**Background**

Small bathrooms need a washbasin with storage that leaves the floor free for cleaning. We want a wall-mounted vanity cabinet with two drawers and a basin top, sold as a flat pack. The buyer assembles it at home, and a plumber connects it. Planned volume is 10,000 a year.

**Goals**

- Storage: two drawers, each carrying 10 kg, opening at least 200 mm with a fingertip pull of 30 N at most.
- Gaps round the drawer fronts no wider than 3 mm.
- Assembly with a screwdriver; only the wall needs a drill. It must come apart again for a house move.
- After hanging, the height can be corrected by at least 5 mm up or down. No wall fixing shows from the front or sides.
- Factory cost of the packed kit, fittings included: 120 euros or less.

**Constraints**

- Overall width at most 700 mm; nothing more than 520 mm from the wall with the drawers shut.
- Rim 850 mm above the floor, with at least 300 mm free below.
- Complete unit at most 25 kg.
- Static proof load of 150 kg spread over the top, with both drawers full. Walls are solid masonry.
- Daily splashes and steam.
- Connections to EN 31: tap hole 35 mm with a radius of 30 mm free beneath it; waste hole 45 mm for a G 1 1/4 waste with a 45 mm grip; at most 170 mm between tap and waste axes, for a standard pop-up rod.
- Overflow passage at least 15 mm clear throughout.
- The plumber's trap is up to 80 mm wide and hangs up to 220 mm below the basin's underside at the waste. Its pipes run to the wall behind. The drawers clear bowl, waste and trap by 5 mm or more over their whole travel.

We are a bathroom furniture maker with metal pressing, painting, board machining, edge banding, plastics moulding and aluminium finishing. Our suppliers cover ceramics, cast stone, glass, mirrors, lighting, hardware and packaging.

# The design

**What hangs on the wall**

I start with the load, because it all ends in a few screws. The top takes 1,500 N, the two drawers 100 N each, and I allow 22 kg, or 216 N, for the unit. Two hanging points then carry (1,500 + 200 + 216) / 2 = 958 N each. With the whole load on the very end of the top, one of them carries 1,500 × 580 / 551 + 208 = 1,787 N.

The load also tips the cabinet forward about the lower rear edges of its sides. With the drawers shut, the proof load in the middle of the top and fixings 410 mm above that edge, the moment is 1,500 × 0.228 + 216 × 0.225 + 200 × 0.285 = 448 N·m, so two upper fixings pull about 545 N each. If someone puts the whole load on the front edge, that becomes about 960 N each. I design the upper corners for that.

Plain screws through a rear rail would be cheapest, but the buyer couldn't correct the height after drilling. I buy two adjustable hangers with 12 mm of range, ±6 mm. Ones for 100 kg, or 981 N, would have almost nothing in hand under an even load and fail under a load at one end, so I take steel ones rated 2 kN each, though they cost more. Each hooks behind the lip of a steel plate held by three 6.3 × 60 screws in plugs: 1,787 / 3 = 596 N of shear each. The lip stands 5 mm forward of the plate's flat, which bends some 40 mm of the 3 mm sheet: 1,787 × 5 / (40 × 3² / 6) = 149 MPa, and S235 yields at 235. All the plugs are 10 mm, so the buyer needs one drill. Two 6.3 × 80 screws then lock the upper rear rail to the wall. They pass through upright slots 20 × 12 mm, which leave ±6.8 mm in height, more than the hangers use, and let the 10 mm drill and plug through.

The plates sit close to the sides and reach 5 mm into recesses in their inner rear edges. Each recess is 10 mm deep, so 5 mm of board hides the plate from outside.

**An open frame round the pipes**

A full back panel would stiffen the carcass, but the plumber would have to cut it. I leave the back open and join two sides with four rails: upper rear, upper front, lower rear on edge, and lower front lying flat. The two lower rails are one part.

The carcass is 600 wide, 450 deep and 460 high. The width limit would allow more, but every extra millimetre adds board, a larger basin mould and mass. The rim at 850 puts the underside 375 mm above the floor.

Everything is 15 mm moisture-resistant MDF, with 6 mm for the drawer bottoms. Faced chipboard with banded edges is the usual cheap answer. I want V-grooves in the fronts, which would cut through a facing, and bands leave a glue line at every wet edge. One sealer and one lacquer coat cover faces, edges and grooves alike. Exposed edges get a 1 mm radius so that the lacquer holds there.

For the joints, glue and dowels can't be undone, and screws driven through the sides would show. I use 40 bought cam connectors, two to a joint so that no panel twists. The cam bores are 12 mm deep and the socket holes 11.5 mm, so neither breaks through the board.

The upper rear corner needs more. With 960 N on a locking screw 38 mm from the side, the rail is weakest about 37 mm in, where slot and cam bores leave some 52 mm of full-thickness board: 960 × 37 / (52 × 15² / 6) ≈ 18 MPa. The board breaks somewhere above 20 MPa when dry, so that's too close for a bathroom. A 3 mm steel angle bracket goes over the same spot, screwed to rail and side. What share it takes, and what damp board bears, must still be worked out before release.

**Drawers that pass a trap**

The waste comes down through the upper drawer. A plain drawer ending in front of it would be only 145 mm deep. I make it U-shaped instead: 300 mm long, with a notch 120 mm clear and open at the back. The notch and its walls cost about a sixth of the floor, 150 × 155 out of 528 × 285 mm.

The lower drawer runs below the waste, but at full height its back would hit the trap, so it is cut down 65 mm over a width of 120. The boxes end 135 mm from the wall, which leaves the pipes their room.

Bought 300 mm concealed runners, rated 25 kg a pair, give 225 mm of travel. They sit under the bottom and have a height wheel at each front corner, which I need to even the gaps. The fronts are inset, 565 × 192.75 mm, with 2.5 mm nominal gaps. Each has a 220 mm aluminium edge pull, let 1.5 mm into its top edge so that it doesn't eat the gap. An extrusion gives the pull its even 1.5 mm wall without a mould.

**The top: resin or ceramic**

Glazed ceramic resists scratches better. But a top with 8 mm walls holds about 3.2 litres of material, 4.8 kg in melamine resin. Slip-cast ceramic needs nearer 12 mm, about 11.5 kg, and takes the unit to some 29 kg. The mass limit decides for resin. Pressing in a heated steel mould also suits 10,000 a year and the cost aim.

The bowl is 120 mm deep, one arc from left to right, with a fall of 3.5° from front and rear to the waste. In the middle of the bowl the waste would be 188 mm from the tap, 18 mm too far for a standard pop-up rod. I set it 20 mm nearer the wall, which makes it 168 mm.

An overflow channel moulded in one with the bowl would trap its core. I press it separately and bond it on with elastic adhesive. The overflow hole lies across the mould's opening direction, so it is drilled afterwards, and a bought chromed ring covers the edge.

**Making and putting together**

Panels are sawn, bored and routed, then sealed and lacquered; cam bores are cut 0.2 mm over for the coats. Brackets and wall plates come off progressive dies at 20,000 each a year, then are tumbled and zinc plated. Pulls are sawn, drilled and anodised.

The factory presses in the sockets and bonds channel and ring to the basin. The buyer:

1. screws in the bolts and fixes the runners to the sides;
2. stands the rails on one side, locks the cams and adds the other side;
3. fits brackets and hangers;
4. builds each drawer from the back: bottom into its grooves, then sides, then front;
5. fixes the plates, hooks on the carcass, levels it and drives the locking screws;
6. fits the drawers and beds the top in silicone.

**Check against the brief**


- Width: met, 610 mm of 700. Projection: met, 466 mm of 520, at the pulls.
- Free height below: met, 375 mm against 300, with the rim at 850.
- Mass: met, 22 kg of 25: some 13 of board, 5 of resin and 4 of fittings.
- Proof load: to be tested. The hangers are rated 2 kN each, against 958 N with the load spread and 1,787 N with all of it on the very end of the top, so 213 N is in hand at worst. The 8 mm deck, the plugs and the upper rear corners also need the test. Hollow brick or plasterboard needs other anchors.
- Drawer load: to be tested on the bottoms and their grooves; the runners' 25 kg a pair covers 10 kg and a box of under 4 kg. Travel: met, 225 mm against 200.
- Pull of 30 N: to be tested; it depends on the bought runner.
- Front gaps: 2.3 mm nominal after coating, against 3, but not yet shown for real parts. The wheels set only the height; for the side gaps, the tolerances of boards, bores and runners must add up to 0.7 mm or less.
- Drawer clearance: met. The upper drawer's cross wall comes within 12 mm of the bowl, and the lower back passes 12 mm under a 220 mm trap. With the wheels fully up, 2.5 mm, both still keep over 9 mm, against 5. Only 28 mm is left between trap and lower drawer floor, so low things go there.
- Height correction: met, ±6 mm against 5. Hidden fixings: met, behind fronts and sides.
- Screwdriver assembly and taking apart: met; the silicone under the top must be cut first. It isn't in the kit list yet, and must come in a squeeze tube to spare the buyer a gun.
- Tap hole, waste hole and grip: met, 35, 45 and 45 mm. Radius under the tap: met, 31 mm against 30.
- Tap to waste: met, 168 mm of 170.
- Overflow passage: met, 17 mm against 15 at its narrowest, behind the bowl.
- Splashes and steam: to be tested on finished panels and plated parts, above all where screws cut the lacquer.
- Cost: not costed; materials, fittings, work and packing must be priced against the 120 euros before release. The resin top, the single board finish, the shared lower rail and the two-handed bracket serve it.

design.py (build123d, millimetres) builds the pieces and their assembly, and ends with product, the parts list, where each made piece names the folder of its shop programs. Its other words: bodies: what moves as one, the first standing still; joins: how the copies of a body hold; joints: a tree, each at 0 in the pose drawn; holds_by: the pair that keeps a setting, or hand, or load; stops: copies that meet at the end of a range; order: each copy with the way it comes from, and how far; show: about six seconds of the product at work; stands: false if it is held, hung or bolted down; mounted: what a wall, door or bench holds; carries: the load of its use; yearly: how many are made in a year; spec: the ratings, loads, sizes and flows of such a product.

FILE: design.py
"""Wall-hung vanity cabinet: a flat-pack carcass, two drawers and a basin top."""

from functools import cache
from math import cos, hypot, radians, sin, sqrt, tan

from build123d import *


LEFT, RIGHT = -1, 1
HANDS = (LEFT, RIGHT)

# Carcass: the wall is at y = 0; it hangs 375 above the floor, with its rim at 850, but is drawn with its underside at z = 0
WIDTH, DEPTH, HEIGHT, BOARD = 600, 450, 460, 15
INSIDE = WIDTH - 2 * BOARD
ARRIS = 1  # edges that get splashed are rounded, so that the lacquer covers them
FRONT_RAIL, FRONT_RAIL_CAMS = 52, (14, 38)
REAR_RAIL, REAR_RAIL_CAMS = 100, (18, 82)
LOWER_RAIL, LOWER_RAIL_CAMS = 80, (24, 56)
LOWER_RAIL_SETBACK, LOWER_RAIL_LIFT = 20, 40  # the rear one

# Bores for 15 mm cam connectors with M6 sockets, and for 3.5 screws
CAM_BORE, CAM_DEPTH, CAM_SETBACK = 15.2, 12, 34  # sealer and lacquer bring it to the standard 15, and the bolt's bore to 8
BOLT_BORE, SOCKET_BORE, SOCKET_DEPTH = 8.2, 8, 11.5
PILOT, PILOT_DEPTH, SCREW_HOLE = 2.5, 12, 4.5
SOCKET_LENGTH, BARBS = 11, 4

# Drawer fronts and pulls
GAP = 2.5
FRONT_WIDTH, FRONT_HEIGHT = INSIDE - 2 * GAP, (HEIGHT - FRONT_RAIL - BOARD - 3 * GAP) / 2
VEE_COUNT, VEE_PITCH, VEE_WIDTH = 8, 65.5, 3
PULL_LENGTH, PULL_REACH, PULL_LIP, PULL_WALL = 220, 16, 8, 1.5
PULL_LEG, PULL_SEAT_PLAY = 20, 0.5
PULL_SCREWS, PULL_SCREW_DROP = (-90, 90), 12

# Drawer boxes, to the sizes that 300 mm concealed runners ask for
RUNNER_ROOM, STROKE = 21, 225
BOX_INSIDE, BOX_LENGTH, BOX_HEIGHT, BOX_LIFT = INSIDE - 2 * RUNNER_ROOM, 300, 100, 25
BOX_CAMS = (42, 74)
BOTTOM, BOTTOM_LIFT, BOTTOM_PLAY = 6, 13, 0.7
GROOVE_WIDTH, GROOVE_DEPTH = 6.6, 6
GROOVE_LIFT = BOTTOM_LIFT + BOTTOM - GROOVE_WIDTH  # the walls hang on the bottom, so the groove's play lies under it
TONGUE = GROOVE_DEPTH - BOTTOM_PLAY
BOTTOM_WIDTH, BOTTOM_LENGTH = BOX_INSIDE + 2 * TONGUE, BOX_LENGTH - BOARD + 2 * TONGUE
NOTCH_WIDTH, NOTCH_LENGTH, NOTCH_RELIEF, NOTCH_RADIUS = 120, 170, 1.5, 2.5
NOTCH_START = TONGUE + BOX_LENGTH - NOTCH_LENGTH
SHORT_BACK = (BOX_INSIDE - NOTCH_WIDTH) / 2 - BOARD
TRAP_CUT, TRAP_CUT_RADIUS = 65, 20  # the lower back passes under a G1 1/4 trap that hangs up to 220 below the sump
RUNNER_CUT, RUNNER_CUT_RADIUS = 40, 5
PIN_BORE, PIN_DEPTH = 6, 10
HOOK_AT, CATCH_AT, CATCH_THROW = (7, BOTTOM_LIFT + 11), (14, GROOVE_LIFT / 2), 7
WHEEL, WHEEL_THICK, WHEEL_STEM, WHEEL_AT, WHEEL_LIFT = 18, 3, 6, (12.5, 12), 2.5
RUNNER_SCREWS, RUNNER_SCREW_LIFT, RUNNER_SHEET = (37, 261), 22, 1.5
TRACK, TRACK_FOOT, SLIDE, SLIDE_UNDERSIDE, STOP, STOP_AT = (24, 310), -12, (22, 46), -5, (42, 46), 302

# Wall fixings
HANGER_HEIGHT, HANGER_THICK, HANGER_SCREWS, HANGER_SCREW_LIFT, HANGER_RANGE = 42, 19, (26, 58), 12, 12
HANGER_LEVEL = HEIGHT - REAR_RAIL - HANGER_HEIGHT / 2
HANGER_BODY, HOOK_WIDTH, HOOK_LENGTH, HOOK_DROP, HOOK_TOP, HOOK_BITE = (-72, -10), (-5, 5), 56, 10, 4, 10
PLUG_PITCH, PLATE_MARGIN, PLATE_HOLE = 50, 12, 7
PLATE_HOLES = [(0, PLATE_MARGIN + k * PLUG_PITCH) for k in range(3)]
PLATE_WIDTH, PLATE_SHEET, PLATE_FLAT, PLATE_LIP = 50, 3, 2 * (PLUG_PITCH + PLATE_MARGIN), 12
PLATE_OFFSET, PLATE_ANGLE, PLATE_SPACING = 5, 45, 530
EAR_WIDTH, EAR_HEIGHT = 5, 6
PLATE_SLOPE = (PLATE_OFFSET - 3 * PLATE_SHEET * (1 - cos(radians(PLATE_ANGLE)))) / sin(radians(PLATE_ANGLE))
PLATE_HEIGHT = PLATE_FLAT + 3 * PLATE_SHEET * sin(radians(PLATE_ANGLE)) + PLATE_SLOPE * cos(radians(PLATE_ANGLE)) + PLATE_LIP
PLATE_LEVEL = HANGER_LEVEL - HOOK_DROP - PLATE_HEIGHT
RECESS, RECESS_RADIUS = 10, 7  # each plate reaches 5 into its side's rear edge, with room for hooking on and levelling
RECESS_FOOT = round(PLATE_LEVEL) - HOOK_BITE - 2 * HANGER_RANGE
RECESS_TOP = HANGER_LEVEL - HOOK_DROP + EAR_HEIGHT + HANGER_RANGE
BRACKET_LEG, BRACKET_HEIGHT, BRACKET_SHEET = 70, 50, 3
BRACKET_HOLES = [(along, up) for along in (18, 58) for up in (-14, 14)]
BRACKET_SLOT_AT, BRACKET_SLOT = 38, (20, 12)  # upright, for the hangers' whole range; the wall drill and the plug pass through
WASHER, WASHER_BORE, WASHER_THICK = 22, 6.6, 2
LOCK_SCREWS = [(hand * (INSIDE / 2 - BRACKET_SLOT_AT), REAR_RAIL / 2) for hand in HANDS]
SHEET_CORNER = 2

OVERHANG, EDGE, FRONT_CORNER, REAR_CORNER, EDGE_RADIUS = 5, 15, 5, 1.5, 1
BOWL_LENGTH, BOWL_WIDTH, BOWL_SETBACK = 469, 258, 243
WASTE_SHIFT = 20  # the waste is so far behind the bowl's middle, within reach of a standard pop-up rod
WASTE_SETBACK, BOWL_REAR = BOWL_SETBACK - WASTE_SHIFT, BOWL_WIDTH / 2 - WASTE_SHIFT
BOWL_BLEND, RIM_RADIUS = 10, 6
BOWL_DRAFT, DRAFT = 3, 1  # upright walls lean for the mould
WASTE_DEPTH, BOWL_FALL, VALLEY = 120, 3.5, 25  # the floor falls so many degrees to the waste, and rounds off there
BASIN_WALL, SKIRT, ROOT_RADIUS = 8, 12, 3
TAP_HOLE, TAP_SETBACK = 35, 55  # the hole's size is that of EN 31
OVERFLOW, OVERFLOW_DROP, RING, RING_BORE = 21, 35, 23.5, 19
WASTE_HOLE, WASTE_SEAT, WASTE_GRIP = 45, 63, 45  # hole, seat and grip to EN 31, for a G1 1/4 slotted waste
BOSS, BOSS_HEIGHT = 64, 4
SUMP, DUCT_WIDTH, DUCT_STANDOFF, DUCT_WALL, DUCT_FALL = 72, 34, 17, 4, 8  # leaves EN 31's radius of 30 free under the tap
DUCT_CORNER, DUCT_RADIUS, DUCT_FLANGE, BOND_LINE = 8, 6, 10, 0.5
TOP_MIDDLE = WASTE_SETBACK - (DEPTH + OVERHANG) / 2
BOSS_DEPTH = WASTE_DEPTH + BASIN_WALL + BOSS_HEIGHT

BOX_LEVELS = [BOARD + GAP + BOX_LIFT + row * (FRONT_HEIGHT + GAP) for row in (1, 0)]
BOX_FRONT = DEPTH - BOARD
HANGING = (Align.CENTER, Align.MIN, Align.MAX)
STANDING = (Align.CENTER, Align.CENTER, Align.MIN)
SUNK = (Align.CENTER, Align.CENTER, Align.MAX)


# Panels lie with their length along x, their lower edge on y = 0 and their main face on z = 0.

def bores(points, diameter, depth, reverse=False):
    """Flat-bottomed holes in the main face or its reverse."""
    with Locations([(x, y, -BOARD if reverse else 0) for x, y in points]):
        Cylinder(diameter / 2, depth, align=STANDING if reverse else SUNK, mode=Mode.SUBTRACT)


def cam_bores(length, heights, ends=HANDS, reverse=False):
    """A cam bore in the face, and a bolt bore that meets it from the end."""
    points = [(end * (length / 2 - CAM_SETBACK), y) for end in ends for y in heights]
    bores(points, CAM_BORE, CAM_DEPTH, reverse)
    with Locations([(end * (length - CAM_SETBACK) / 2, y, -BOARD / 2) for end in ends for y in heights]):
        Cylinder(BOLT_BORE / 2, CAM_SETBACK, rotation=(0, 90, 0), mode=Mode.SUBTRACT)


def drawer_wall(length):
    """A length of drawer board, grooved for the bottom."""
    Box(length, BOX_HEIGHT, BOARD, align=HANGING)
    with Locations((0, GROOVE_LIFT)):
        Box(length, GROOVE_WIDTH, GROOVE_DEPTH, align=HANGING, mode=Mode.SUBTRACT)


def side(hand):
    """Holes are listed by their distance from the wall and their height."""
    sockets = [(BOARD / 2, HEIGHT - REAR_RAIL + y) for y in REAR_RAIL_CAMS]
    sockets += [(DEPTH - BOARD / 2, HEIGHT - FRONT_RAIL + y) for y in FRONT_RAIL_CAMS]
    sockets += [(LOWER_RAIL_SETBACK + BOARD / 2, LOWER_RAIL_LIFT + y) for y in LOWER_RAIL_CAMS]
    sockets += [(DEPTH - y, BOARD / 2) for y in LOWER_RAIL_CAMS]
    pilots = [(BOX_FRONT - along, level + RUNNER_SCREW_LIFT) for level in BOX_LEVELS for along in RUNNER_SCREWS]
    pilots += [(along, HANGER_LEVEL + HANGER_SCREW_LIFT) for along in HANGER_SCREWS]
    pilots += [(BOARD + along, HEIGHT - REAR_RAIL / 2 + up) for along, up in BRACKET_HOLES]
    with BuildPart() as panel:
        Box(DEPTH, HEIGHT, BOARD, align=HANGING)
        fillet(panel.edges().filter_by(Plane.XY), ARRIS)
        with BuildSketch():
            with Locations((-hand * DEPTH / 2, RECESS_FOOT)):
                RectangleRounded(2 * RECESS, RECESS_TOP - RECESS_FOOT, RECESS_RADIUS, align=HANGING[:2])
        extrude(amount=-RECESS, mode=Mode.SUBTRACT)
        bores([(hand * (x - DEPTH / 2), y) for x, y in sockets], SOCKET_BORE, SOCKET_DEPTH)
        bores([(hand * (x - DEPTH / 2), y) for x, y in pilots], PILOT, PILOT_DEPTH)
    return panel.part


def make_left_side():
    return side(LEFT)


def make_right_side():
    return side(RIGHT)


def make_front_rail():
    with BuildPart() as rail:
        Box(INSIDE, FRONT_RAIL, BOARD, align=HANGING)
        fillet(rail.edges().filter_by(Axis.X), ARRIS)
        cam_bores(INSIDE, FRONT_RAIL_CAMS)
    return rail.part


def make_lower_rail():
    with BuildPart() as rail:
        Box(INSIDE, LOWER_RAIL, BOARD, align=HANGING)
        fillet(rail.edges().filter_by(Axis.X), ARRIS)
        cam_bores(INSIDE, LOWER_RAIL_CAMS)
    return rail.part


def make_rear_rail():
    with BuildPart() as rail:
        Box(INSIDE, REAR_RAIL, BOARD, align=HANGING)
        cam_bores(INSIDE, REAR_RAIL_CAMS)
        with BuildSketch():
            with Locations(LOCK_SCREWS):
                SlotOverall(*BRACKET_SLOT, rotation=90)
        extrude(amount=-BOARD, mode=Mode.SUBTRACT)
        pilots = [(end * (INSIDE / 2 - along), REAR_RAIL / 2 + up) for end in HANDS for along, up in BRACKET_HOLES]
        bores(pilots, PILOT, PILOT_DEPTH, reverse=True)
    return rail.part


def drawer_side(hand):
    with BuildPart() as wall:
        drawer_wall(BOX_LENGTH)
        cam_bores(BOX_LENGTH, BOX_CAMS, [hand], reverse=True)
        bores([(-hand * (BOX_LENGTH - BOARD) / 2, y) for y in BOX_CAMS], SOCKET_BORE, SOCKET_DEPTH)
        bores([(hand * (BOX_LENGTH / 2 - CATCH_AT[0]), CATCH_AT[1])], PIN_BORE, PIN_DEPTH)
    return wall.part


def make_left_drawer_side():
    return drawer_side(LEFT)


def make_right_drawer_side():
    return drawer_side(RIGHT)


def drawer_back(length, runner_ends):
    """Where a runner passes, the corner is cut away and a hole takes its hook."""
    with BuildPart() as wall:
        drawer_wall(length)
        cam_bores(length, BOX_CAMS, reverse=True)
        with BuildSketch():
            with Locations([(end * length / 2, 0) for end in runner_ends]):
                RectangleRounded(2 * RUNNER_CUT, 2 * BOTTOM_LIFT, RUNNER_CUT_RADIUS)
        extrude(amount=-BOARD, mode=Mode.SUBTRACT)
        bores([(end * (length / 2 - HOOK_AT[0]), HOOK_AT[1]) for end in runner_ends], PIN_BORE, PIN_DEPTH, reverse=True)
    return wall.part


def make_lower_back():
    board = drawer_back(BOX_INSIDE, HANDS)
    with BuildPart() as wall:
        add(board)
        with BuildSketch():
            with Locations((0, BOX_HEIGHT)):
                RectangleRounded(NOTCH_WIDTH, 2 * TRAP_CUT, TRAP_CUT_RADIUS)
        extrude(amount=-BOARD, mode=Mode.SUBTRACT)
    return wall.part


def make_left_back():
    return drawer_back(SHORT_BACK, [LEFT])


def make_right_back():
    return drawer_back(SHORT_BACK, [RIGHT])


def notch_wall(hand):
    end = hand * (NOTCH_LENGTH - BOARD) / 2
    with BuildPart() as wall:
        drawer_wall(NOTCH_LENGTH)
        bores([(end, y) for y in BOX_CAMS], SOCKET_BORE, SOCKET_DEPTH)
        bores([(-end, y) for y in BOX_CAMS], SOCKET_BORE, SOCKET_DEPTH, reverse=True)
    return wall.part


def make_left_notch_wall():
    return notch_wall(LEFT)


def make_right_notch_wall():
    return notch_wall(RIGHT)


def make_cross_wall():
    with BuildPart() as wall:
        drawer_wall(NOTCH_WIDTH)
        cam_bores(NOTCH_WIDTH, BOX_CAMS, reverse=True)
    return wall.part


def make_lower_bottom():
    with BuildPart() as bottom:
        Box(BOTTOM_WIDTH, BOTTOM_LENGTH, BOTTOM, align=HANGING)
    return bottom.part


def make_upper_bottom():
    """The notch clears the waste; a tongue enters the cross wall's groove."""
    with BuildPart() as bottom:
        Box(BOTTOM_WIDTH, BOTTOM_LENGTH, BOTTOM, align=HANGING)
        with BuildSketch() as notch:
            with Locations((0, NOTCH_START - NOTCH_RELIEF)):
                Rectangle(NOTCH_WIDTH + 2 * (BOARD - TONGUE), BOX_LENGTH, align=HANGING[:2])
                Rectangle(NOTCH_WIDTH - 2 * BOTTOM_PLAY, NOTCH_RELIEF + TONGUE, align=HANGING[:2], mode=Mode.SUBTRACT)
            fillet(notch.vertices().group_by(Axis.Y)[0], NOTCH_RADIUS)
        extrude(amount=-BOTTOM, mode=Mode.SUBTRACT)
    return bottom.part


def vee_lines(upper):
    """Start and end of each V-groove: a zigzag, upside down on the lower front, so that the two make diamonds."""
    lines = []
    for k in range(VEE_COUNT):
        x = (k - VEE_COUNT / 2) * VEE_PITCH
        y = FRONT_HEIGHT * ((k + upper) % 2)
        lines.append((Vector(x + VEE_WIDTH / 2, y, -BOARD), Vector(x + VEE_PITCH - VEE_WIDTH / 2, FRONT_HEIGHT - y, -BOARD)))
    return lines


def front(upper):
    with BuildPart() as panel:
        Box(FRONT_WIDTH, FRONT_HEIGHT, BOARD, align=HANGING)
        fillet(panel.edges().filter_by(Plane.XY), ARRIS)
        for start, end in vee_lines(upper):
            with BuildSketch(Plane((start + end) / 2, x_dir=(0, 0, 1), z_dir=end - start)):
                RegularPolygon(VEE_WIDTH / 2, 4)
            extrude(amount=FRONT_HEIGHT, both=True, mode=Mode.SUBTRACT)
        with Locations((0, FRONT_HEIGHT - PULL_WALL)):
            Box(PULL_LENGTH + 2 * PULL_SEAT_PLAY, PULL_WALL, BOARD, align=HANGING, mode=Mode.SUBTRACT)
        with BuildSketch():
            with Locations((0, BOX_LIFT + GROOVE_LIFT + GROOVE_WIDTH / 2)):
                SlotCenterToCenter(BOTTOM_WIDTH + 2 * BOTTOM_PLAY, GROOVE_WIDTH)
        extrude(amount=-GROOVE_DEPTH, mode=Mode.SUBTRACT)
        bores([(end * (BOX_INSIDE + BOARD) / 2, BOX_LIFT + y) for end in HANDS for y in BOX_CAMS], SOCKET_BORE, SOCKET_DEPTH)
        bores([(x, FRONT_HEIGHT - PULL_SCREW_DROP) for x in PULL_SCREWS], PILOT, PILOT_DEPTH)
    return panel.part


def make_upper_front():
    return front(upper=True)


def make_lower_front():
    return front(upper=False)


def make_pull():
    """An extrusion; the origin is on the top rear edge of the drawer front."""
    nose = -BOARD - PULL_REACH
    with BuildPart() as pull:
        with BuildSketch(Plane.YZ) as section:
            Polygon((PULL_WALL, 0), (nose, 0), (nose, -PULL_LIP), (nose + PULL_WALL, -PULL_LIP), (nose + PULL_WALL, -PULL_WALL),
                    (0, -PULL_WALL), (0, -PULL_LEG), (PULL_WALL, -PULL_LEG), align=None)
            fillet(section.vertices().group_by(Axis.Y)[-1], 1)
            fillet(section.vertices().filter_by(lambda v: v.Y < -PULL_LIP / 2), 0.5)
        extrude(amount=PULL_LENGTH / 2, both=True)
        with Locations([Location((x, 0, -PULL_SCREW_DROP), (90, 0, 0)) for x in PULL_SCREWS]):
            Cylinder(SCREW_HOLE / 2, 2 * PULL_WALL, mode=Mode.SUBTRACT)
    return pull.part


def make_corner_bracket():
    """Both legs are alike, so it serves either corner; the origin is in the corner."""
    with BuildPart() as bracket:
        with BuildSketch(Plane.YZ) as section:
            Rectangle(BRACKET_LEG, BRACKET_LEG, align=Align.MIN)
            fillet(section.vertices().sort_by_distance((0, 0))[0], 2 * BRACKET_SHEET)
            with Locations((BRACKET_SHEET, BRACKET_SHEET)):
                RectangleRounded(2 * BRACKET_LEG, 2 * BRACKET_LEG, BRACKET_SHEET, align=Align.MIN, mode=Mode.SUBTRACT)
        extrude(amount=BRACKET_HEIGHT / 2, both=True)
        fillet(bracket.edges().filter_by(lambda e: abs(e.length - BRACKET_SHEET) < 0.01), SHEET_CORNER)
        with BuildSketch(Plane.XY, Plane.XZ):
            with Locations([(up, along) for along, up in BRACKET_HOLES]):
                Circle(SCREW_HOLE / 2)
            with Locations((0, BRACKET_SLOT_AT)):
                SlotOverall(*BRACKET_SLOT)
        extrude(amount=BRACKET_SHEET, both=True, mode=Mode.SUBTRACT)
    return bracket.part


def make_wall_plate():
    """It lies on the wall at z = 0; the joggled lip takes the hanger's hook, and an ear at each end keeps it on."""
    middle = PLATE_SHEET / 2
    with BuildPart() as plate:
        with BuildSketch(Plane.YZ):
            with BuildLine():
                flat = Line((0, middle), (PLATE_FLAT, middle))
                rise = JernArc(flat @ 1, flat % 1, PLATE_SHEET + middle, PLATE_ANGLE)
                slope = PolarLine(rise @ 1, PLATE_SLOPE, PLATE_ANGLE)
                level = JernArc(slope @ 1, slope % 1, PLATE_SHEET + middle, -PLATE_ANGLE)
                PolarLine(level @ 1, PLATE_LIP + EAR_HEIGHT, 0)
            trace(line_width=PLATE_SHEET)
        extrude(amount=PLATE_WIDTH / 2, both=True)
        with Locations((0, PLATE_HEIGHT, PLATE_OFFSET + PLATE_SHEET)):
            Box(PLATE_WIDTH - 2 * EAR_WIDTH, EAR_HEIGHT, PLATE_SHEET, align=HANGING, mode=Mode.SUBTRACT)
        ends = plate.edges().filter_by(Axis.Z).group_by(Axis.Y)
        fillet(ends[0] + ends[-2] + ends[-1], SHEET_CORNER)
        with Locations(PLATE_HOLES):
            Hole(PLATE_HOLE / 2)
    return plate.part


# The basin and its overflow duct have their origin on the deck, above the waste.

@cache
def bowl(grow=0):
    """The room in the bowl, or grown by a wall: an arc between two steep walls, with an even fall to the waste."""
    half, above = BOWL_WIDTH / 2 + grow, 20
    with BuildPart() as room:
        for y in [k / 4 * (BOWL_WIDTH / 2 + WASTE_SHIFT + EDGE) for k in range(-4, 5)]:
            depth = WASTE_DEPTH - (hypot(y, VALLEY) - VALLEY) * tan(radians(BOWL_FALL))
            radius = (BOWL_LENGTH ** 2 / 4 + depth ** 2) / (2 * depth)
            reach = sqrt((radius + grow) ** 2 - (radius - depth - above) ** 2)
            with BuildSketch(Plane.XZ.offset(y)):
                with BuildLine():
                    ThreePointArc((-reach, above), (0, -depth - grow), (reach, above))
                    Line((reach, above), (-reach, above))
                make_face()
        loft()
        with BuildSketch(Plane.YZ):
            Polygon(*[(y * half + y * z * tan(radians(BOWL_DRAFT)) - WASTE_SHIFT, z) for y, z in ((1, 200), (-1, 200), (-1, -200), (1, -200))], align=None)
        extrude(amount=WIDTH, both=True, mode=Mode.INTERSECT)
        fillet(room.edges().sort_by(SortBy.LENGTH)[-2:], BOWL_BLEND + grow)
    return room.part


def overflow_mouth():
    """On the bowl's rear wall, looking into the bowl."""
    lean = radians(BOWL_DRAFT)
    return Plane((0, BOWL_REAR - OVERFLOW_DROP * tan(lean), -OVERFLOW_DROP), z_dir=(0, -cos(lean), sin(lean)))

@cache
def basin_moulding():
    """A deck with a skirt that stands on the carcass, the bowl, a coned seat for the waste, and the tap hole."""
    room, shell = bowl(), bowl(BASIN_WALL)
    with BuildPart() as basin:
        with BuildSketch(Plane.XY.offset(-EDGE)) as outline:
            with Locations((0, TOP_MIDDLE)):
                Rectangle(WIDTH + 2 * OVERHANG, DEPTH + OVERHANG)
            fillet(outline.vertices().group_by(Axis.Y)[0], FRONT_CORNER)
            fillet(outline.vertices().group_by(Axis.Y)[-1], REAR_CORNER)
        extrude(amount=EDGE, taper=DRAFT)
        fillet(basin.edges().group_by(Axis.Z)[-1], EDGE_RADIUS)
        with BuildSketch(Plane.XY.offset(-EDGE)):
            with Locations((0, TOP_MIDDLE)):
                RectangleRounded(WIDTH + 2 * (OVERHANG - SKIRT), DEPTH + OVERHANG - 2 * SKIRT, SKIRT)
        extrude(amount=EDGE - BASIN_WALL, taper=5, mode=Mode.SUBTRACT)
        add(split(shell, Plane.XY.offset(-BASIN_WALL), Keep.BOTTOM, mode=Mode.PRIVATE))
        fillet(basin.edges().filter_by_position(Axis.Z, -BASIN_WALL - 0.01, -BASIN_WALL + 0.01), ROOT_RADIUS)
        with BuildSketch(Plane.XY.offset(-BOSS_DEPTH)):
            Circle(BOSS / 2)
        extrude(amount=2 * BOSS_HEIGHT, taper=-DRAFT)
        add(room, mode=Mode.SUBTRACT)
        fillet(basin.faces().sort_by(Axis.Z)[-1].inner_wires()[0].edges(), RIM_RADIUS)
        with BuildSketch(Plane.XZ):
            seat = -WASTE_DEPTH - (WASTE_SEAT - WASTE_HOLE) / 2 * tan(radians(30))
            Polygon((0, -BOSS_DEPTH), (WASTE_HOLE / 2, -BOSS_DEPTH), (WASTE_HOLE / 2 + 0.2, seat), (WASTE_SEAT / 2, -WASTE_DEPTH),
                    (WASTE_SEAT / 2 + 3, -WASTE_DEPTH + 3), (0, -WASTE_DEPTH + 3), align=None)
        revolve(axis=Axis.Z, mode=Mode.SUBTRACT)
        with BuildSketch(Plane.XY.offset(-BASIN_WALL)):
            with Locations((0, WASTE_SETBACK - TAP_SETBACK)):
                Circle(TAP_HOLE / 2)
        extrude(amount=BASIN_WALL, taper=-DRAFT, mode=Mode.SUBTRACT)
    return basin.part


def make_basin():
    moulding = basin_moulding()
    with BuildPart() as basin:
        add(moulding)
        with Locations(overflow_mouth()):
            Hole(OVERFLOW / 2, 2 * BASIN_WALL)
    return basin.part


def duct_form(inset=0):
    """The duct's outside, or what lies so far within it: a sump round the waste and a channel that falls to it."""
    floor = -WASTE_DEPTH - WASTE_GRIP + inset
    with BuildPart() as form:
        with BuildSketch(Plane.XY.offset(floor)):
            RectangleRounded(DUCT_WIDTH - 2 * inset, BOWL_REAR + BASIN_WALL + DUCT_STANDOFF - inset, DUCT_CORNER - inset, align=HANGING[:2])
        extrude(amount=-floor, taper=-DRAFT)
        split(bisect_by=Plane((0, 0, floor)).rotated((DUCT_FALL, 0, 0)))
        fillet(form.faces().sort_by(Axis.Z)[0].edges(), DUCT_RADIUS - inset)
        with BuildSketch(Plane.XY.offset(floor)):
            Circle(SUMP / 2 - inset)
        extrude(amount=-floor, taper=-DRAFT)
        fillet(form.edges().filter_by(GeomType.CIRCLE).sort_by(Axis.Z)[0], DUCT_RADIUS - inset)
    return form.part


def make_overflow_duct():
    # The sump centres on the boss and the wall's rim seats on the bowl; round it a flange holds a bed of
    # elastic adhesive. The waste's back nut bears under the sump and presses the seam shut
    outside, inside, outline, basin = duct_form(), duct_form(DUCT_WALL), duct_form(-DUCT_FLANGE), basin_moulding()
    bed, flange = bowl(BASIN_WALL + BOND_LINE), bowl(BASIN_WALL + BOND_LINE + DUCT_WALL)
    with BuildPart() as duct:
        add(flange)
        add(outline, mode=Mode.INTERSECT)
        add(bed, mode=Mode.SUBTRACT)
        add(outside)
        add(inside, mode=Mode.SUBTRACT)
        with Locations((0, 0, -WASTE_DEPTH - WASTE_GRIP)):
            Cone(WASTE_HOLE / 2, WASTE_HOLE / 2 + 0.2, DUCT_WALL, align=STANDING, mode=Mode.SUBTRACT)
        add(basin, mode=Mode.SUBTRACT)
    return duct.solids().sort_by(Axis.Z)[0]


# Bought fittings

def block(x, y, z, mode=Mode.ADD):
    """A box between pairs of limits."""
    with Locations((x[0], y[0], z[0])):
        Box(x[1] - x[0], y[1] - y[0], z[1] - z[0], align=Align.MIN, mode=mode)


def cross_recess(width, depth):
    for turn in (0, 90):
        Box(width, width / 5, 2 * depth, rotation=(0, 0, turn), mode=Mode.SUBTRACT)


def make_socket():
    # Its barbs are 8.5 across as sold, and are drawn as squeezed in the bore
    crest, pitch = (SOCKET_BORE + 0.08) / 2, SOCKET_LENGTH / BARBS
    teeth = [(r, -(k + part) * pitch) for k in range(BARBS) for r, part in ((crest, 0), (crest, 0.5), (crest - 0.3, 1))]
    with BuildPart() as socket:
        with BuildSketch(Plane.XZ):
            Polygon((3, 0), *teeth, (3, -SOCKET_LENGTH), align=None)
        revolve(axis=Axis.Z)
    return socket.part


def make_cam_bolt():
    with BuildPart() as bolt:
        Cylinder(3, SOCKET_LENGTH, align=SUNK)
        Cylinder(3.9, CAM_SETBACK - 9, align=STANDING)
        Cylinder(1.8, CAM_SETBACK - 2, align=STANDING)
        with Locations((0, 0, CAM_SETBACK - 1.6)):
            Sphere(3.25)
    return bolt.part


def make_cam():
    """Locked: the bolt comes from -x, and the eccentric chamber bears behind its head. Half a turn brings the mouth round."""
    with BuildPart() as cam:
        Cylinder(CAM_BORE / 2 - 0.2, CAM_DEPTH, align=SUNK)
        with Locations((0.75, 0, -4)):
            Cylinder(5, CAM_DEPTH, align=SUNK, mode=Mode.SUBTRACT)
        block((-8, 8), (-3.5, 8), (-BOARD / 2 - 1.9, -BOARD / 2 + 1.9), Mode.SUBTRACT)
        block((0, 8), (-3.5, 3.5), (-CAM_DEPTH, -4), Mode.SUBTRACT)
        cross_recess(7, 2.5)
    return cam.part


def runner_track(hand):
    """The fixed member; the origin is on the cabinet's side, at the drawer box's lower front corner."""
    with BuildPart() as track:
        block((0, RUNNER_SHEET), (TRACK[0], 280), (TRACK_FOOT, 32))
        block((0, SLIDE[1]), TRACK, (TRACK_FOOT, TRACK_FOOT + RUNNER_SHEET))
        block((30, 38), TRACK, (TRACK_FOOT, 0))
        room = RUNNER_SHEET + 0.1
        block((SLIDE[0] + room, SLIDE[1] - room), TRACK, (SLIDE_UNDERSIDE + room, BOTTOM_LIFT - room))  # rail and ball cages
        block(STOP, (STOP_AT - STROKE - 4, STOP_AT - STROKE), (TRACK_FOOT, SLIDE_UNDERSIDE - 1))  # outer stop
        with Locations([Location((0, along, RUNNER_SCREW_LIFT), (0, 90, 0)) for along in RUNNER_SCREWS]):
            Cylinder(SCREW_HOLE / 2, 2 * RUNNER_SHEET, mode=Mode.SUBTRACT)
    return track.part if hand == LEFT else mirror(track.part, Plane.YZ)


def runner_slide(hand):
    """The moving member: the hook at its rear; in front a ledge for the height wheel, and a slot in which the catch rises with the drawer."""
    with BuildPart() as slide:
        block(SLIDE, (1, TRACK[1]), (SLIDE_UNDERSIDE, BOTTOM_LIFT))
        block((SLIDE[0] + RUNNER_SHEET, SLIDE[1] - RUNNER_SHEET), TRACK, (SLIDE_UNDERSIDE + RUNNER_SHEET, BOTTOM_LIFT - RUNNER_SHEET), Mode.SUBTRACT)
        block((29, 39), TRACK, (SLIDE_UNDERSIDE, 0), Mode.SUBTRACT)
        block(STOP, (STOP_AT, TRACK[1]), (SLIDE_UNDERSIDE - 4, SLIDE_UNDERSIDE))  # meets the outer stop
        block((23, 33), (BOX_LENGTH, BOX_LENGTH + 2), (BOTTOM_LIFT, HOOK_AT[1] + 4))
        with Locations(Location((RUNNER_ROOM + HOOK_AT[0], BOX_LENGTH, HOOK_AT[1]), (90, 0, 0))):
            Cylinder(PIN_BORE / 2 - 0.2, PIN_DEPTH - 2, align=STANDING)
        block((5, SLIDE[0]), (3, 21), (SLIDE_UNDERSIDE, -WHEEL_THICK))
        with Locations(WHEEL_AT):
            Hole(WHEEL_STEM / 2)
        with BuildSketch(Plane.YZ.offset(SLIDE[0])):
            with Locations((CATCH_AT[0], CATCH_AT[1] + WHEEL_LIFT / 2)):
                SlotCenterToCenter(WHEEL_LIFT, PIN_BORE - 0.2, rotation=90)
        extrude(amount=SLIDE[1] - SLIDE[0], mode=Mode.SUBTRACT)
        block((35, 37 + CATCH_THROW), (CATCH_AT[0] - 5.2, CATCH_AT[0] + 5.2), (4, 11), Mode.SUBTRACT)  # room for the catch's lug
    return slide.part if hand == LEFT else mirror(slide.part, Plane.YZ)


def make_runner_catch():
    """A pin with a coned tip, a lug that keeps it in the runner and a thumb tab; the origin is on the drawer side's inner face."""
    with BuildPart() as catch:
        with Locations((0, 0, 1 - CATCH_THROW)):
            Cylinder(PIN_BORE / 2 - 0.2, 24 + CATCH_THROW, align=STANDING)
        chamfer(catch.edges().sort_by(Axis.Z)[0], 1.2)
        block((-1.5, 1.5), (-5, 5), (14, 16))
        block((-16, 4), (-5, 5), (25, 28))
    return catch.part


def make_runner_wheel():
    """A knurled wheel on a threaded stem; the drawer's side stands on it."""
    with BuildPart() as wheel:
        with BuildSketch():
            Circle(WHEEL / 2)
            with PolarLocations(WHEEL / 2, 20):
                Circle(0.6, mode=Mode.SUBTRACT)
        extrude(amount=-WHEEL_THICK)
        Cylinder(WHEEL_STEM / 2, WHEEL_LIFT - SLIDE_UNDERSIDE, align=SUNK)
    return wheel.part


def make_hanger():
    """The housing, with its screws for reach and height; its nose bears on the rear rail and takes the weight. The wall is at y = 0."""
    with BuildPart() as hanger:
        block((-HANGER_THICK / 2, HANGER_THICK / 2), HANGER_BODY, (-HANGER_HEIGHT / 2, HANGER_HEIGHT / 2))
        block((-HANGER_THICK / 2, HANGER_THICK / 2), (HANGER_BODY[1], -2), (HOOK_TOP + 8, HANGER_HEIGHT / 2))
        block(HOOK_WIDTH, (-HOOK_LENGTH, 0), (-HOOK_DROP, HOOK_TOP), Mode.SUBTRACT)
        for hand in HANDS:
            with Locations([Location((hand * HANGER_THICK / 2, -along, HANGER_SCREW_LIFT), (0, hand * 90, 0)) for along in HANGER_SCREWS]):
                CounterSinkHole(2.2, 4, HANGER_THICK, 90)
        with Locations([Location((0, HANGER_BODY[0], z), (90, 0, 0)) for z in (-11, 4)]):
            Hole(4.5, 2)
            with Locations((0, 0, -2)):
                cross_recess(5, 2)
    return hanger.part


def make_hanger_hook():
    with BuildPart() as hook:
        block(HOOK_WIDTH, (-HOOK_LENGTH, -1), (-HOOK_DROP, HOOK_TOP))
        block(HOOK_WIDTH, (-PLATE_OFFSET, -1), (-HOOK_DROP - HOOK_BITE, 0))
    return hook.part


def make_overflow_ring():
    """It lines the drilled hole and covers its edge."""
    with BuildPart() as ring:
        Cylinder(RING / 2, 1, align=STANDING)
        fillet(ring.edges().sort_by(Axis.Z)[-1], 0.8)
        Cylinder(OVERFLOW / 2 - 0.1, BASIN_WALL - 1, align=SUNK)
        Hole(RING_BORE / 2)
    return ring.part


def make_lock_washer():
    with BuildPart() as washer:
        Cylinder(WASHER / 2, WASHER_THICK, align=STANDING)
        Hole(WASHER_BORE / 2)
    return washer.part


def plug(diameter, length, bore):
    with BuildPart() as sleeve:
        Cylinder(diameter / 2, length, align=SUNK)
        Hole(bore / 2)
    return sleeve.part


def pan_screw(d, length):
    with BuildPart() as screw:
        with BuildSketch(Plane.XZ):
            Polygon((0, -length), (0.1 * d, -length), (d / 2, 0.8 * d - length), (d / 2, 0), (0.95 * d, 0), (0.95 * d, 0.48 * d),
                    (0.64 * d, 0.83 * d), (0, 0.83 * d), align=None)
        revolve(axis=Axis.Z)
        with Locations((0, 0, 0.83 * d)):
            cross_recess(d, d / 2)
    return screw.part


def make_hanger_screw():
    with BuildPart() as screw:
        with BuildSketch(Plane.XZ):
            Polygon((0, -30), (0.15, -30), (2, -25.2), (2, -2), (4, 0), (0, 0), align=None)
        revolve(axis=Axis.Z)
        cross_recess(4, 2)
    return screw.part


# Where everything goes

def facing(origin, normal, up=(0, 0, 1)):
    """A place in the cabinet: the piece's z along normal, its y along up."""
    return Plane(origin, x_dir=Vector(up).cross(Vector(normal)), z_dir=normal).location


def level(*origin):
    return facing(origin, (0, 0, 1), (0, 1, 0))


FORWARD, BACKWARD = (0, -1, 0), (0, 1, 0)
HANDED = ((LEFT, "Left"), (RIGHT, "Right"))
ROWS = ((1, "Upper", BOX_LEVELS[0]), (2, "Lower", BOX_LEVELS[1]))
BOX_REAR = BOX_LENGTH - BOX_FRONT

at = {
    "Rear rail-1": facing((0, 0, HEIGHT - REAR_RAIL), BACKWARD),
    "Front rail-1": facing((0, -BOX_FRONT, HEIGHT - FRONT_RAIL), BACKWARD),
    "Lower rail-1": facing((0, -DEPTH, 0), (0, 0, -1), BACKWARD),
    "Lower rail-2": facing((0, -LOWER_RAIL_SETBACK, LOWER_RAIL_LIFT), BACKWARD),
    "Cross wall-1": facing((0, BOX_REAR - NOTCH_LENGTH, BOX_LEVELS[0]), FORWARD),
    "Lower back-1": facing((0, BOX_REAR - BOARD, BOX_LEVELS[1]), FORWARD),
    "Basin-1": level(0, -WASTE_SETBACK, HEIGHT + EDGE),
}
for row, name, z in ROWS:
    at[f"{name} front-1"] = facing((0, -BOX_FRONT, z - BOX_LIFT), BACKWARD)
    at[f"{name} bottom-1"] = level(0, -BOX_FRONT - TONGUE, z + BOTTOM_LIFT + BOTTOM)
    at[f"Pull-{row}"] = level(0, -BOX_FRONT, z - BOX_LIFT + FRONT_HEIGHT)
for hand, name in HANDED:
    at[f"{name} side-1"] = facing((hand * INSIDE / 2, -DEPTH / 2, 0), (-hand, 0, 0))
    at[f"{name} back-1"] = facing((hand * (BOX_INSIDE - SHORT_BACK) / 2, BOX_REAR - BOARD, BOX_LEVELS[0]), FORWARD)
    at[f"{name} notch wall-1"] = facing((hand * (NOTCH_WIDTH / 2 + BOARD), BOX_REAR - NOTCH_LENGTH / 2, BOX_LEVELS[0]), (hand, 0, 0))
    for row, _, z in ROWS:
        at[f"{name} drawer side-{row}"] = facing((hand * BOX_INSIDE / 2, BOX_REAR - BOX_LENGTH / 2, z), (-hand, 0, 0))

runners = {hand: [level(hand * INSIDE / 2, -BOX_FRONT, z) for z in BOX_LEVELS] for hand in HANDS}
catches = [facing((hand * BOX_INSIDE / 2, CATCH_AT[0] - BOX_FRONT, z + CATCH_AT[1]), (-hand, 0, 0), (0, hand, 0)) for hand in HANDS for z in BOX_LEVELS]
wheels = [level(hand * (INSIDE / 2 - WHEEL_AT[0]), WHEEL_AT[1] - BOX_FRONT, z) for hand in HANDS for z in BOX_LEVELS]
hangers = [level(hand * (INSIDE - HANGER_THICK) / 2, 0, HANGER_LEVEL) for hand in HANDS]
brackets = [facing((hand * INSIDE / 2, -BOARD, HEIGHT - REAR_RAIL / 2), (-hand, 0, 0), FORWARD) for hand in HANDS]
plates = [facing((hand * PLATE_SPACING / 2, 0, PLATE_LEVEL), FORWARD) for hand in HANDS]
plate_plugs = [plate * Pos(*hole) for plate in plates for hole in PLATE_HOLES]
lock_plugs = [facing((x, 0, HEIGHT - REAR_RAIL + up), FORWARD) for x, up in LOCK_SCREWS]
lock_washers = [place * Pos(0, 0, BOARD + BRACKET_SHEET) for place in lock_plugs]
runner_screws = [facing((hand * (INSIDE / 2 - RUNNER_SHEET), along - BOX_FRONT, z + RUNNER_SCREW_LIFT), (-hand, 0, 0))
                 for hand in HANDS for z in BOX_LEVELS for along in RUNNER_SCREWS]
hanger_screws = [facing((hand * (INSIDE / 2 - HANGER_THICK), -along, HANGER_LEVEL + HANGER_SCREW_LIFT), (-hand, 0, 0))
                 for hand in HANDS for along in HANGER_SCREWS]
bracket_screws = [bracket * leg * Pos(way * up, way * along, BRACKET_SHEET) for bracket in brackets
                  for leg, way in ((Rot(), 1), (Rot(-90, 0, 0), -1)) for along, up in BRACKET_HOLES]
pull_screws = [at[f"Pull-{row}"] * Location((x, PULL_WALL, -PULL_SCREW_DROP), (-90, 0, 0)) for row, _, _ in ROWS for x in PULL_SCREWS]

# Cam joints: the panel with the cams, its end, their heights, whether they are in its reverse, and the panel with the bolts
cam_joints = []
for hand, name in HANDED:
    for rail, heights in (("Rear rail-1", REAR_RAIL_CAMS), ("Front rail-1", FRONT_RAIL_CAMS),
                          ("Lower rail-1", LOWER_RAIL_CAMS), ("Lower rail-2", LOWER_RAIL_CAMS)):
        cam_joints.append((rail, -hand * INSIDE / 2, heights, False, f"{name} side-1"))
    cam_joints += [(panel, end, BOX_CAMS, True, host) for panel, end, host in (
        ("Cross wall-1", hand * NOTCH_WIDTH / 2, f"{name} notch wall-1"),
        (f"{name} back-1", -hand * SHORT_BACK / 2, f"{name} notch wall-1"),
        (f"{name} back-1", hand * SHORT_BACK / 2, f"{name} drawer side-1"),
        ("Lower back-1", hand * BOX_INSIDE / 2, f"{name} drawer side-2"),
        (f"{name} drawer side-1", hand * BOX_LENGTH / 2, "Upper front-1"),
        (f"{name} drawer side-2", hand * BOX_LENGTH / 2, "Lower front-1"))]
connectors = [(panel, host, at[panel] * Plane((end, y, -BOARD / 2), x_dir=(0, 0, -1 if reverse else 1), z_dir=(-end, 0, 0)).location)
              for panel, end, heights, reverse, host in cam_joints for y in heights]
bolts = [place for _, _, place in connectors]
cams = [place * Plane((BOARD / 2, 0, CAM_SETBACK), x_dir=(0, 0, 1), z_dir=(1, 0, 0)).location for place in bolts]

if __name__ == "__main__":
    lower_rail, pull, bracket, plate = make_lower_rail(), make_pull(), make_corner_bracket(), make_wall_plate()
    left_wall, right_wall = make_left_drawer_side(), make_right_drawer_side()
    socket, bolt, cam, catch, wheel = make_socket(), make_cam_bolt(), make_cam(), make_runner_catch(), make_runner_wheel()
    tracks, slides = {hand: runner_track(hand) for hand in HANDS}, {hand: runner_slide(hand) for hand in HANDS}
    hanger, hook, hanger_screw = make_hanger(), make_hanger_hook(), make_hanger_screw()
    short_screw, plate_screw, lock_screw = pan_screw(3.5, 13), pan_screw(6.3, 60), pan_screw(6.3, 80)
    wall_plug, washer = plug(10, 50, 4.8), make_lock_washer()
    assembly = Compound(children=[
        at["Left side-1"] * make_left_side(),  # Left side-1
        at["Right side-1"] * make_right_side(),  # Right side-1
        at["Rear rail-1"] * make_rear_rail(),  # Rear rail-1
        at["Front rail-1"] * make_front_rail(),  # Front rail-1
        at["Lower rail-1"] * lower_rail,  # Lower rail-1
        at["Lower rail-2"] * lower_rail,  # Lower rail-2
        at["Basin-1"] * make_basin(),  # Basin-1
        at["Basin-1"] * make_overflow_duct(),  # Overflow duct-1
        at["Basin-1"] * overflow_mouth().location * make_overflow_ring(),  # Overflow ring-1
        at["Upper front-1"] * make_upper_front(),  # Upper front-1
        at["Lower front-1"] * make_lower_front(),  # Lower front-1
        at["Pull-1"] * pull,  # Pull-1
        at["Pull-2"] * pull,  # Pull-2
        at["Left drawer side-1"] * left_wall,  # Left drawer side-1
        at["Left drawer side-2"] * left_wall,  # Left drawer side-2
        at["Right drawer side-1"] * right_wall,  # Right drawer side-1
        at["Right drawer side-2"] * right_wall,  # Right drawer side-2
        at["Left back-1"] * make_left_back(),  # Left back-1
        at["Right back-1"] * make_right_back(),  # Right back-1
        at["Left notch wall-1"] * make_left_notch_wall(),  # Left notch wall-1
        at["Right notch wall-1"] * make_right_notch_wall(),  # Right notch wall-1
        at["Cross wall-1"] * make_cross_wall(),  # Cross wall-1
        at["Lower back-1"] * make_lower_back(),  # Lower back-1
        at["Upper bottom-1"] * make_upper_bottom(),  # Upper bottom-1
        at["Lower bottom-1"] * make_lower_bottom(),  # Lower bottom-1
        *[place * bracket for place in brackets],  # Corner bracket
        *[place * plate for place in plates],  # Wall plate
        *[place * socket for place in bolts],  # Socket
        *[place * bolt for place in bolts],  # Cam bolt
        *[place * cam for place in cams],  # Cam
        *[place * tracks[LEFT] for place in runners[LEFT]],  # Left runner track
        *[place * slides[LEFT] for place in runners[LEFT]],  # Left runner slide
        *[place * tracks[RIGHT] for place in runners[RIGHT]],  # Right runner track
        *[place * slides[RIGHT] for place in runners[RIGHT]],  # Right runner slide
        *[place * catch for place in catches],  # Runner catch
        *[place * wheel for place in wheels],  # Runner wheel
        *[place * hanger for place in hangers],  # Hanger
        *[place * hook for place in hangers],  # Hanger hook
        *[place * short_screw for place in runner_screws],  # Runner screw
        *[place * short_screw for place in bracket_screws],  # Bracket screw
        *[place * short_screw for place in pull_screws],  # Pull screw
        *[place * hanger_screw for place in hanger_screws],  # Hanger screw
        *[place * wall_plug for place in plate_plugs + lock_plugs],  # Wall plug
        *[place * Pos(0, 0, PLATE_SHEET) * plate_screw for place in plate_plugs],  # Plate screw
        *[place * washer for place in lock_washers],  # Lock washer
        *[place * Pos(0, 0, WASHER_THICK) * lock_screw for place in lock_washers],  # Lock screw
    ])

# Order of assembly

def copies(name, count, first=1):
    return [f"{name}-{n}" for n in range(first, first + count)]


def axis_of(place):
    return [round(v) for v in place.z_axis.direction]


def put(names, way, travel=40, **more):
    return {"put": names, "from": list(way), "travel": travel, **more}


def bolted(host, *fittings):
    """A panel is given its sockets, bolts and fittings on the bench."""
    steps = [{"put": [host]}]
    for piece in ("Socket", "Cam bolt"):
        ways = {}
        for n, (_, panel, place) in enumerate(connectors, 1):
            if panel == host:
                ways.setdefault(tuple(axis_of(place)), []).append(f"{piece}-{n}")
        steps += [put(names, way, 15) for way, names in ways.items()]
    return {"group": host, "steps": steps + list(fittings)}


def locks(host, panel=None):
    """Each cam drops over its bolt's head and is given half a turn."""
    return [put([f"Cam-{n}"], axis_of(cam), 15, turn={"at": list(cam.position), "axis": axis_of(cam), "angle": 180})
            for n, ((own, other, _), cam) in enumerate(zip(connectors, cams), 1) if other == host and panel in (None, own)]


def side_steps(k, hand, name):
    inward = (-hand, 0, 0)
    return bolted(f"{name} side-1",
                  *[put([f"{name} runner track-{row}", f"{name} runner slide-{row}", f"Runner catch-{2 * k + row}", f"Runner wheel-{2 * k + row}"], inward)
                    for row, _, _ in ROWS],
                  put(copies("Runner screw", 4, 4 * k + 1), inward, 20))


def drawer_steps(row, tier, core):
    """The bottom slides into the core's grooves; the sides and the front close round it."""
    steps = core + [put([f"{tier} bottom-1"], FORWARD, BOX_LENGTH)]
    for hand, name in HANDED:
        wall = f"{name} drawer side-{row}"
        steps += [bolted(wall), put([f"@{wall}"], (hand, 0, 0), 50), *locks(wall)]
    face = f"{tier} front-1"
    steps += [bolted(face, put([f"Pull-{row}"], (0, 0, 1)), put(copies("Pull screw", 2, 2 * row - 1), BACKWARD, 20)),
              put([f"@{face}"], FORWARD, 50), *locks(face)]
    return {"group": f"{tier} drawer", "steps": steps}


def members(steps):
    return [name for step in steps for name in (members(step["steps"]) if "group" in step else step["put"]) if name[0] != "@"]


carcass = [side_steps(1, RIGHT, "Right"), {"put": ["@Right side-1"]},
           put(["Rear rail-1", "Front rail-1", "Lower rail-1", "Lower rail-2"], (LEFT, 0, 0), 50), *locks("Right side-1"),
           side_steps(0, LEFT, "Left"), put(["@Left side-1"], (LEFT, 0, 0), 70), *locks("Left side-1")]
notch = [{"put": ["Cross wall-1"]}]
for k, (hand, name) in enumerate(HANDED):
    carcass += [put([f"Corner bracket-{k + 1}"], FORWARD), put(copies("Bracket screw", 4, 8 * k + 1), (-hand, 0, 0), 20),
                put(copies("Bracket screw", 4, 8 * k + 5), FORWARD, 20),
                put([f"Hanger-{k + 1}", f"Hanger hook-{k + 1}"], (0, 0, -1)),  # pushed up against the rear rail
                put(copies("Hanger screw", 2, 2 * k + 1), (-hand, 0, 0))]
    wall, back = f"{name} notch wall-1", f"{name} back-1"
    notch += [bolted(wall), put([f"@{wall}"], (hand, 0, 0), 50), *locks(wall, "Cross wall-1"), put([back], (hand, 0, 0), 50), *locks(wall, back)]
drawers = [drawer_steps(1, "Upper", notch), drawer_steps(2, "Lower", [{"put": ["Lower back-1"]}])]

PANELS = ["Left side", "Right side", "Rear rail", "Front rail", "Lower rail", "Upper front", "Lower front", "Left drawer side",
          "Right drawer side", "Left back", "Right back", "Left notch wall", "Right notch wall", "Cross wall", "Lower back",
          "Upper bottom", "Lower bottom"]
RUNNER = "concealed soft-close drawer runner 300 mm with detent catch and height wheel, 25 kg a pair"
HANGER = f"adjustable steel cabinet hanger rated 2 kN each, {HANGER_RANGE} mm in height and reach"
# Each catch: its joint, its copy, the slide that it sits in, its drawer and its place
CATCHES = [(f"{tier} {name} catch".lower(), f"Runner catch-{2 * k + row}", f"{name} runner slide-{row}", f"{tier.lower()} drawer", catches[2 * k + row - 1])
           for k, (_, name) in enumerate(HANDED) for row, tier, _ in ROWS]
M6 = {"d": 6, "pitch": 1, "from": [0, 0, 0], "to": [0, 0, -SOCKET_LENGTH]}

product = {
    "name": "Wall-hung bathroom vanity cabinet with two drawers and basin",
    "yearly": 10000,
    "pieces": {
        # The board is moisture-resistant MDF.H to EN 622-5
        **{name: {"folder": name.lower().replace(" ", "_"), "material": "MDF", "finish": "white paint"} for name in PANELS},
        "Basin": {"folder": "basin", "material": "melamine", "finish": "white plastic"},
        "Overflow duct": {"folder": "overflow_duct", "material": "melamine", "finish": "white plastic"},
        "Overflow ring": {"bought": "basin overflow trim ring for a 21 hole", "material": "ABS", "finish": "chrome", "grams": 1},
        "Pull": {"folder": "pull", "material": "aluminium 6063-T6", "finish": "aluminium"},
        "Corner bracket": {"folder": "corner_bracket", "material": "mild steel S235", "finish": "zinc steel"},
        "Wall plate": {"folder": "wall_plate", "material": "mild steel S235", "finish": "zinc steel"},
        "Socket": {"bought": "barbed press-in insert M6, 8 x 11", "material": "PA6", "finish": "white plastic", "grams": 0.6,
                   "threads": [{"male": False, **M6}]},
        "Cam bolt": {"bought": "cam connector bolt M6 x 11, 34 mm", "material": "steel", "finish": "zinc steel", "grams": 7,
                     "threads": [{"male": True, **M6}]},
        "Cam": {"bought": "connector cam 15 x 12", "material": "zinc", "finish": "zinc steel", "grams": 5},
        **{f"{name} runner {part}": {"bought": RUNNER, "material": "galvanised steel DX51D", "finish": "zinc steel", "grams": grams}
           for _, name in HANDED for part, grams in (("track", 340), ("slide", 230))},
        "Runner catch": {"bought": RUNNER, "material": "acetal (POM)", "finish": "dark grey plastic", "grams": 2},
        # The wheel screws up by 2.5 to even the gaps round the front; it is drawn fixed, at its lowest
        "Runner wheel": {"bought": RUNNER, "material": "acetal (POM)", "finish": "dark grey plastic", "grams": 1},
        # The hook is set for height and reach by two self-locking screws; it is drawn fixed, with the cabinet tight to the wall
        "Hanger": {"bought": HANGER, "material": "steel", "finish": "zinc steel", "grams": 120},
        "Hanger hook": {"bought": HANGER, "material": "steel", "finish": "zinc steel", "grams": 35},
        **{name: {"bought": "TAPPING 3.5x13"} for name in ("Runner screw", "Bracket screw", "Pull screw")},
        "Hanger screw": {"bought": "WOOD 4x30"},
        "Plate screw": {"bought": "TAPPING 6.3x60"},
        "Lock screw": {"bought": "TAPPING 6.3x80"},
        "Lock washer": {"bought": "large washer ISO 7094 M6, 6.6 x 22 x 2", "material": "steel", "finish": "zinc steel", "grams": 5},
        "Wall plug": {"bought": "wall plug 10 x 50", "material": "PA6", "finish": "grey plastic", "grams": 3},
    },
    "bodies": {"carcass": [], **{
        f"{tier.lower()} drawer": members(drawer["steps"]) + [f"Left runner slide-{row}", f"Right runner slide-{row}", f"Runner wheel-{row}", f"Runner wheel-{row + 2}"]
        for (row, tier, _), drawer in zip(ROWS, drawers)}, **{catch: [copy] for catch, copy, *_ in CATCHES}},
    # The cams draw their bolts tight and the hooks hang on the plates; both are only shut in here, with no join
    "joins": [*[[f"Socket-{n}", host, "press"] for n, (_, host, _) in enumerate(connectors, 1)],
              *[["Basin-1", panel, "glue"] for panel in ("Left side-1", "Right side-1", "Rear rail-1", "Front rail-1")],  # a silicone bed, drawn without thickness
              ["Overflow duct-1", "Basin-1", "glue"], ["Overflow ring-1", "Basin-1", "glue"]],
    "joints": [{"name": f"{tier.lower()} drawer", "type": "slide", "on": "carcass", "moves": f"{tier.lower()} drawer",
                "at": list(level(0, -BOX_FRONT, z).position), "axis": list(FORWARD), "range": [0, STROKE],
                "holds_by": [f"Left runner slide-{row}", f"Left runner track-{row}"]} for row, tier, z in ROWS]  # the runner's closing spring
              + [{"name": catch, "type": "slide", "on": drawer, "moves": catch, "at": list(place.position), "axis": axis_of(place),
                  "range": [0, CATCH_THROW], "holds_by": [copy, slide]} for catch, copy, slide, drawer, place in CATCHES],  # the catch's detent
    "stops": [{"joint": f"{tier.lower()} drawer", "at": end, "between": [f"Left runner slide-{row}", f"Left runner track-{row}"]}
              for row, tier, _ in ROWS for end in (0, STROKE)]
             + [{"joint": catch, "at": end, "between": [copy, slide]} for catch, copy, slide, *_ in CATCHES for end in (0, CATCH_THROW)],
    "order": [
        {"put": copies("Wall plug", 8)},  # tapped into holes in the wall
        put(copies("Wall plate", 2), FORWARD), put(copies("Plate screw", 6), FORWARD, 70),
        {"group": "Carcass", "steps": carcass}, {"put": ["@Carcass"], "path": [[0, 0, HOOK_BITE + 2], [0, -100, 0]]},
        put(copies("Lock washer", 2), FORWARD), put(copies("Lock screw", 2), FORWARD, 90),
        *[step for (row, _, _), drawer in zip(ROWS, drawers) for step in (drawer, put(
            [f"@{drawer['group']}"], FORWARD, BOX_LENGTH + 40, aside={f"Runner catch-{row}": [CATCH_THROW, 0, 0], f"Runner catch-{row + 2}": [-CATCH_THROW, 0, 0]}))],
        # Duct and ring are bonded on at the factory, before the kit is packed
        {"group": "Top", "steps": [{"put": ["Basin-1"]}, put(["Overflow duct-1"], (0, 0, -1), 160), put(["Overflow ring-1"], overflow_mouth().z_dir, 15)]},
        put(["@Top"], (0, 0, 1), 170),
    ],
    "show": [{"move": {"upper drawer": STROKE}, "seconds": 1.5}, {"move": {"upper drawer": 0}, "seconds": 1.5},
             {"move": {"lower drawer": STROKE}, "seconds": 1.5}, {"move": {"lower drawer": 0}, "seconds": 1.5}],
    "carries": [{"on": ["Basin-1"], "newtons": 1500}, {"on": ["Upper bottom-1"], "newtons": 100}, {"on": ["Lower bottom-1"], "newtons": 100}],
    "spec": {"size": [WIDTH + 2 * OVERHANG, None, HEIGHT + EDGE], "grams": 22000,
             "work": [{"drive": f"{tier.lower()} drawer", "by": "finger", "out": f"{tier.lower()} drawer", "travel": STROKE} for _, tier, _ in ROWS],
             "flows": [{"of": "water", "bar": 0, "bore": 16, "in": list(at["Basin-1"].position + overflow_mouth().origin + (0, BASIN_WALL / 2, 0)),
                        "out": list(at["Basin-1"].position - (0, 0, WASTE_DEPTH + WASTE_GRIP - DUCT_WALL / 2))}]},
    "stands": False,
    # The wall holds these screws by their plugs, and also bears the rear rail and the sides' rear edges, which stops the tipping
    "mounted": copies("Wall plate", 2) + copies("Plate screw", 6) + copies("Lock screw", 2),
}
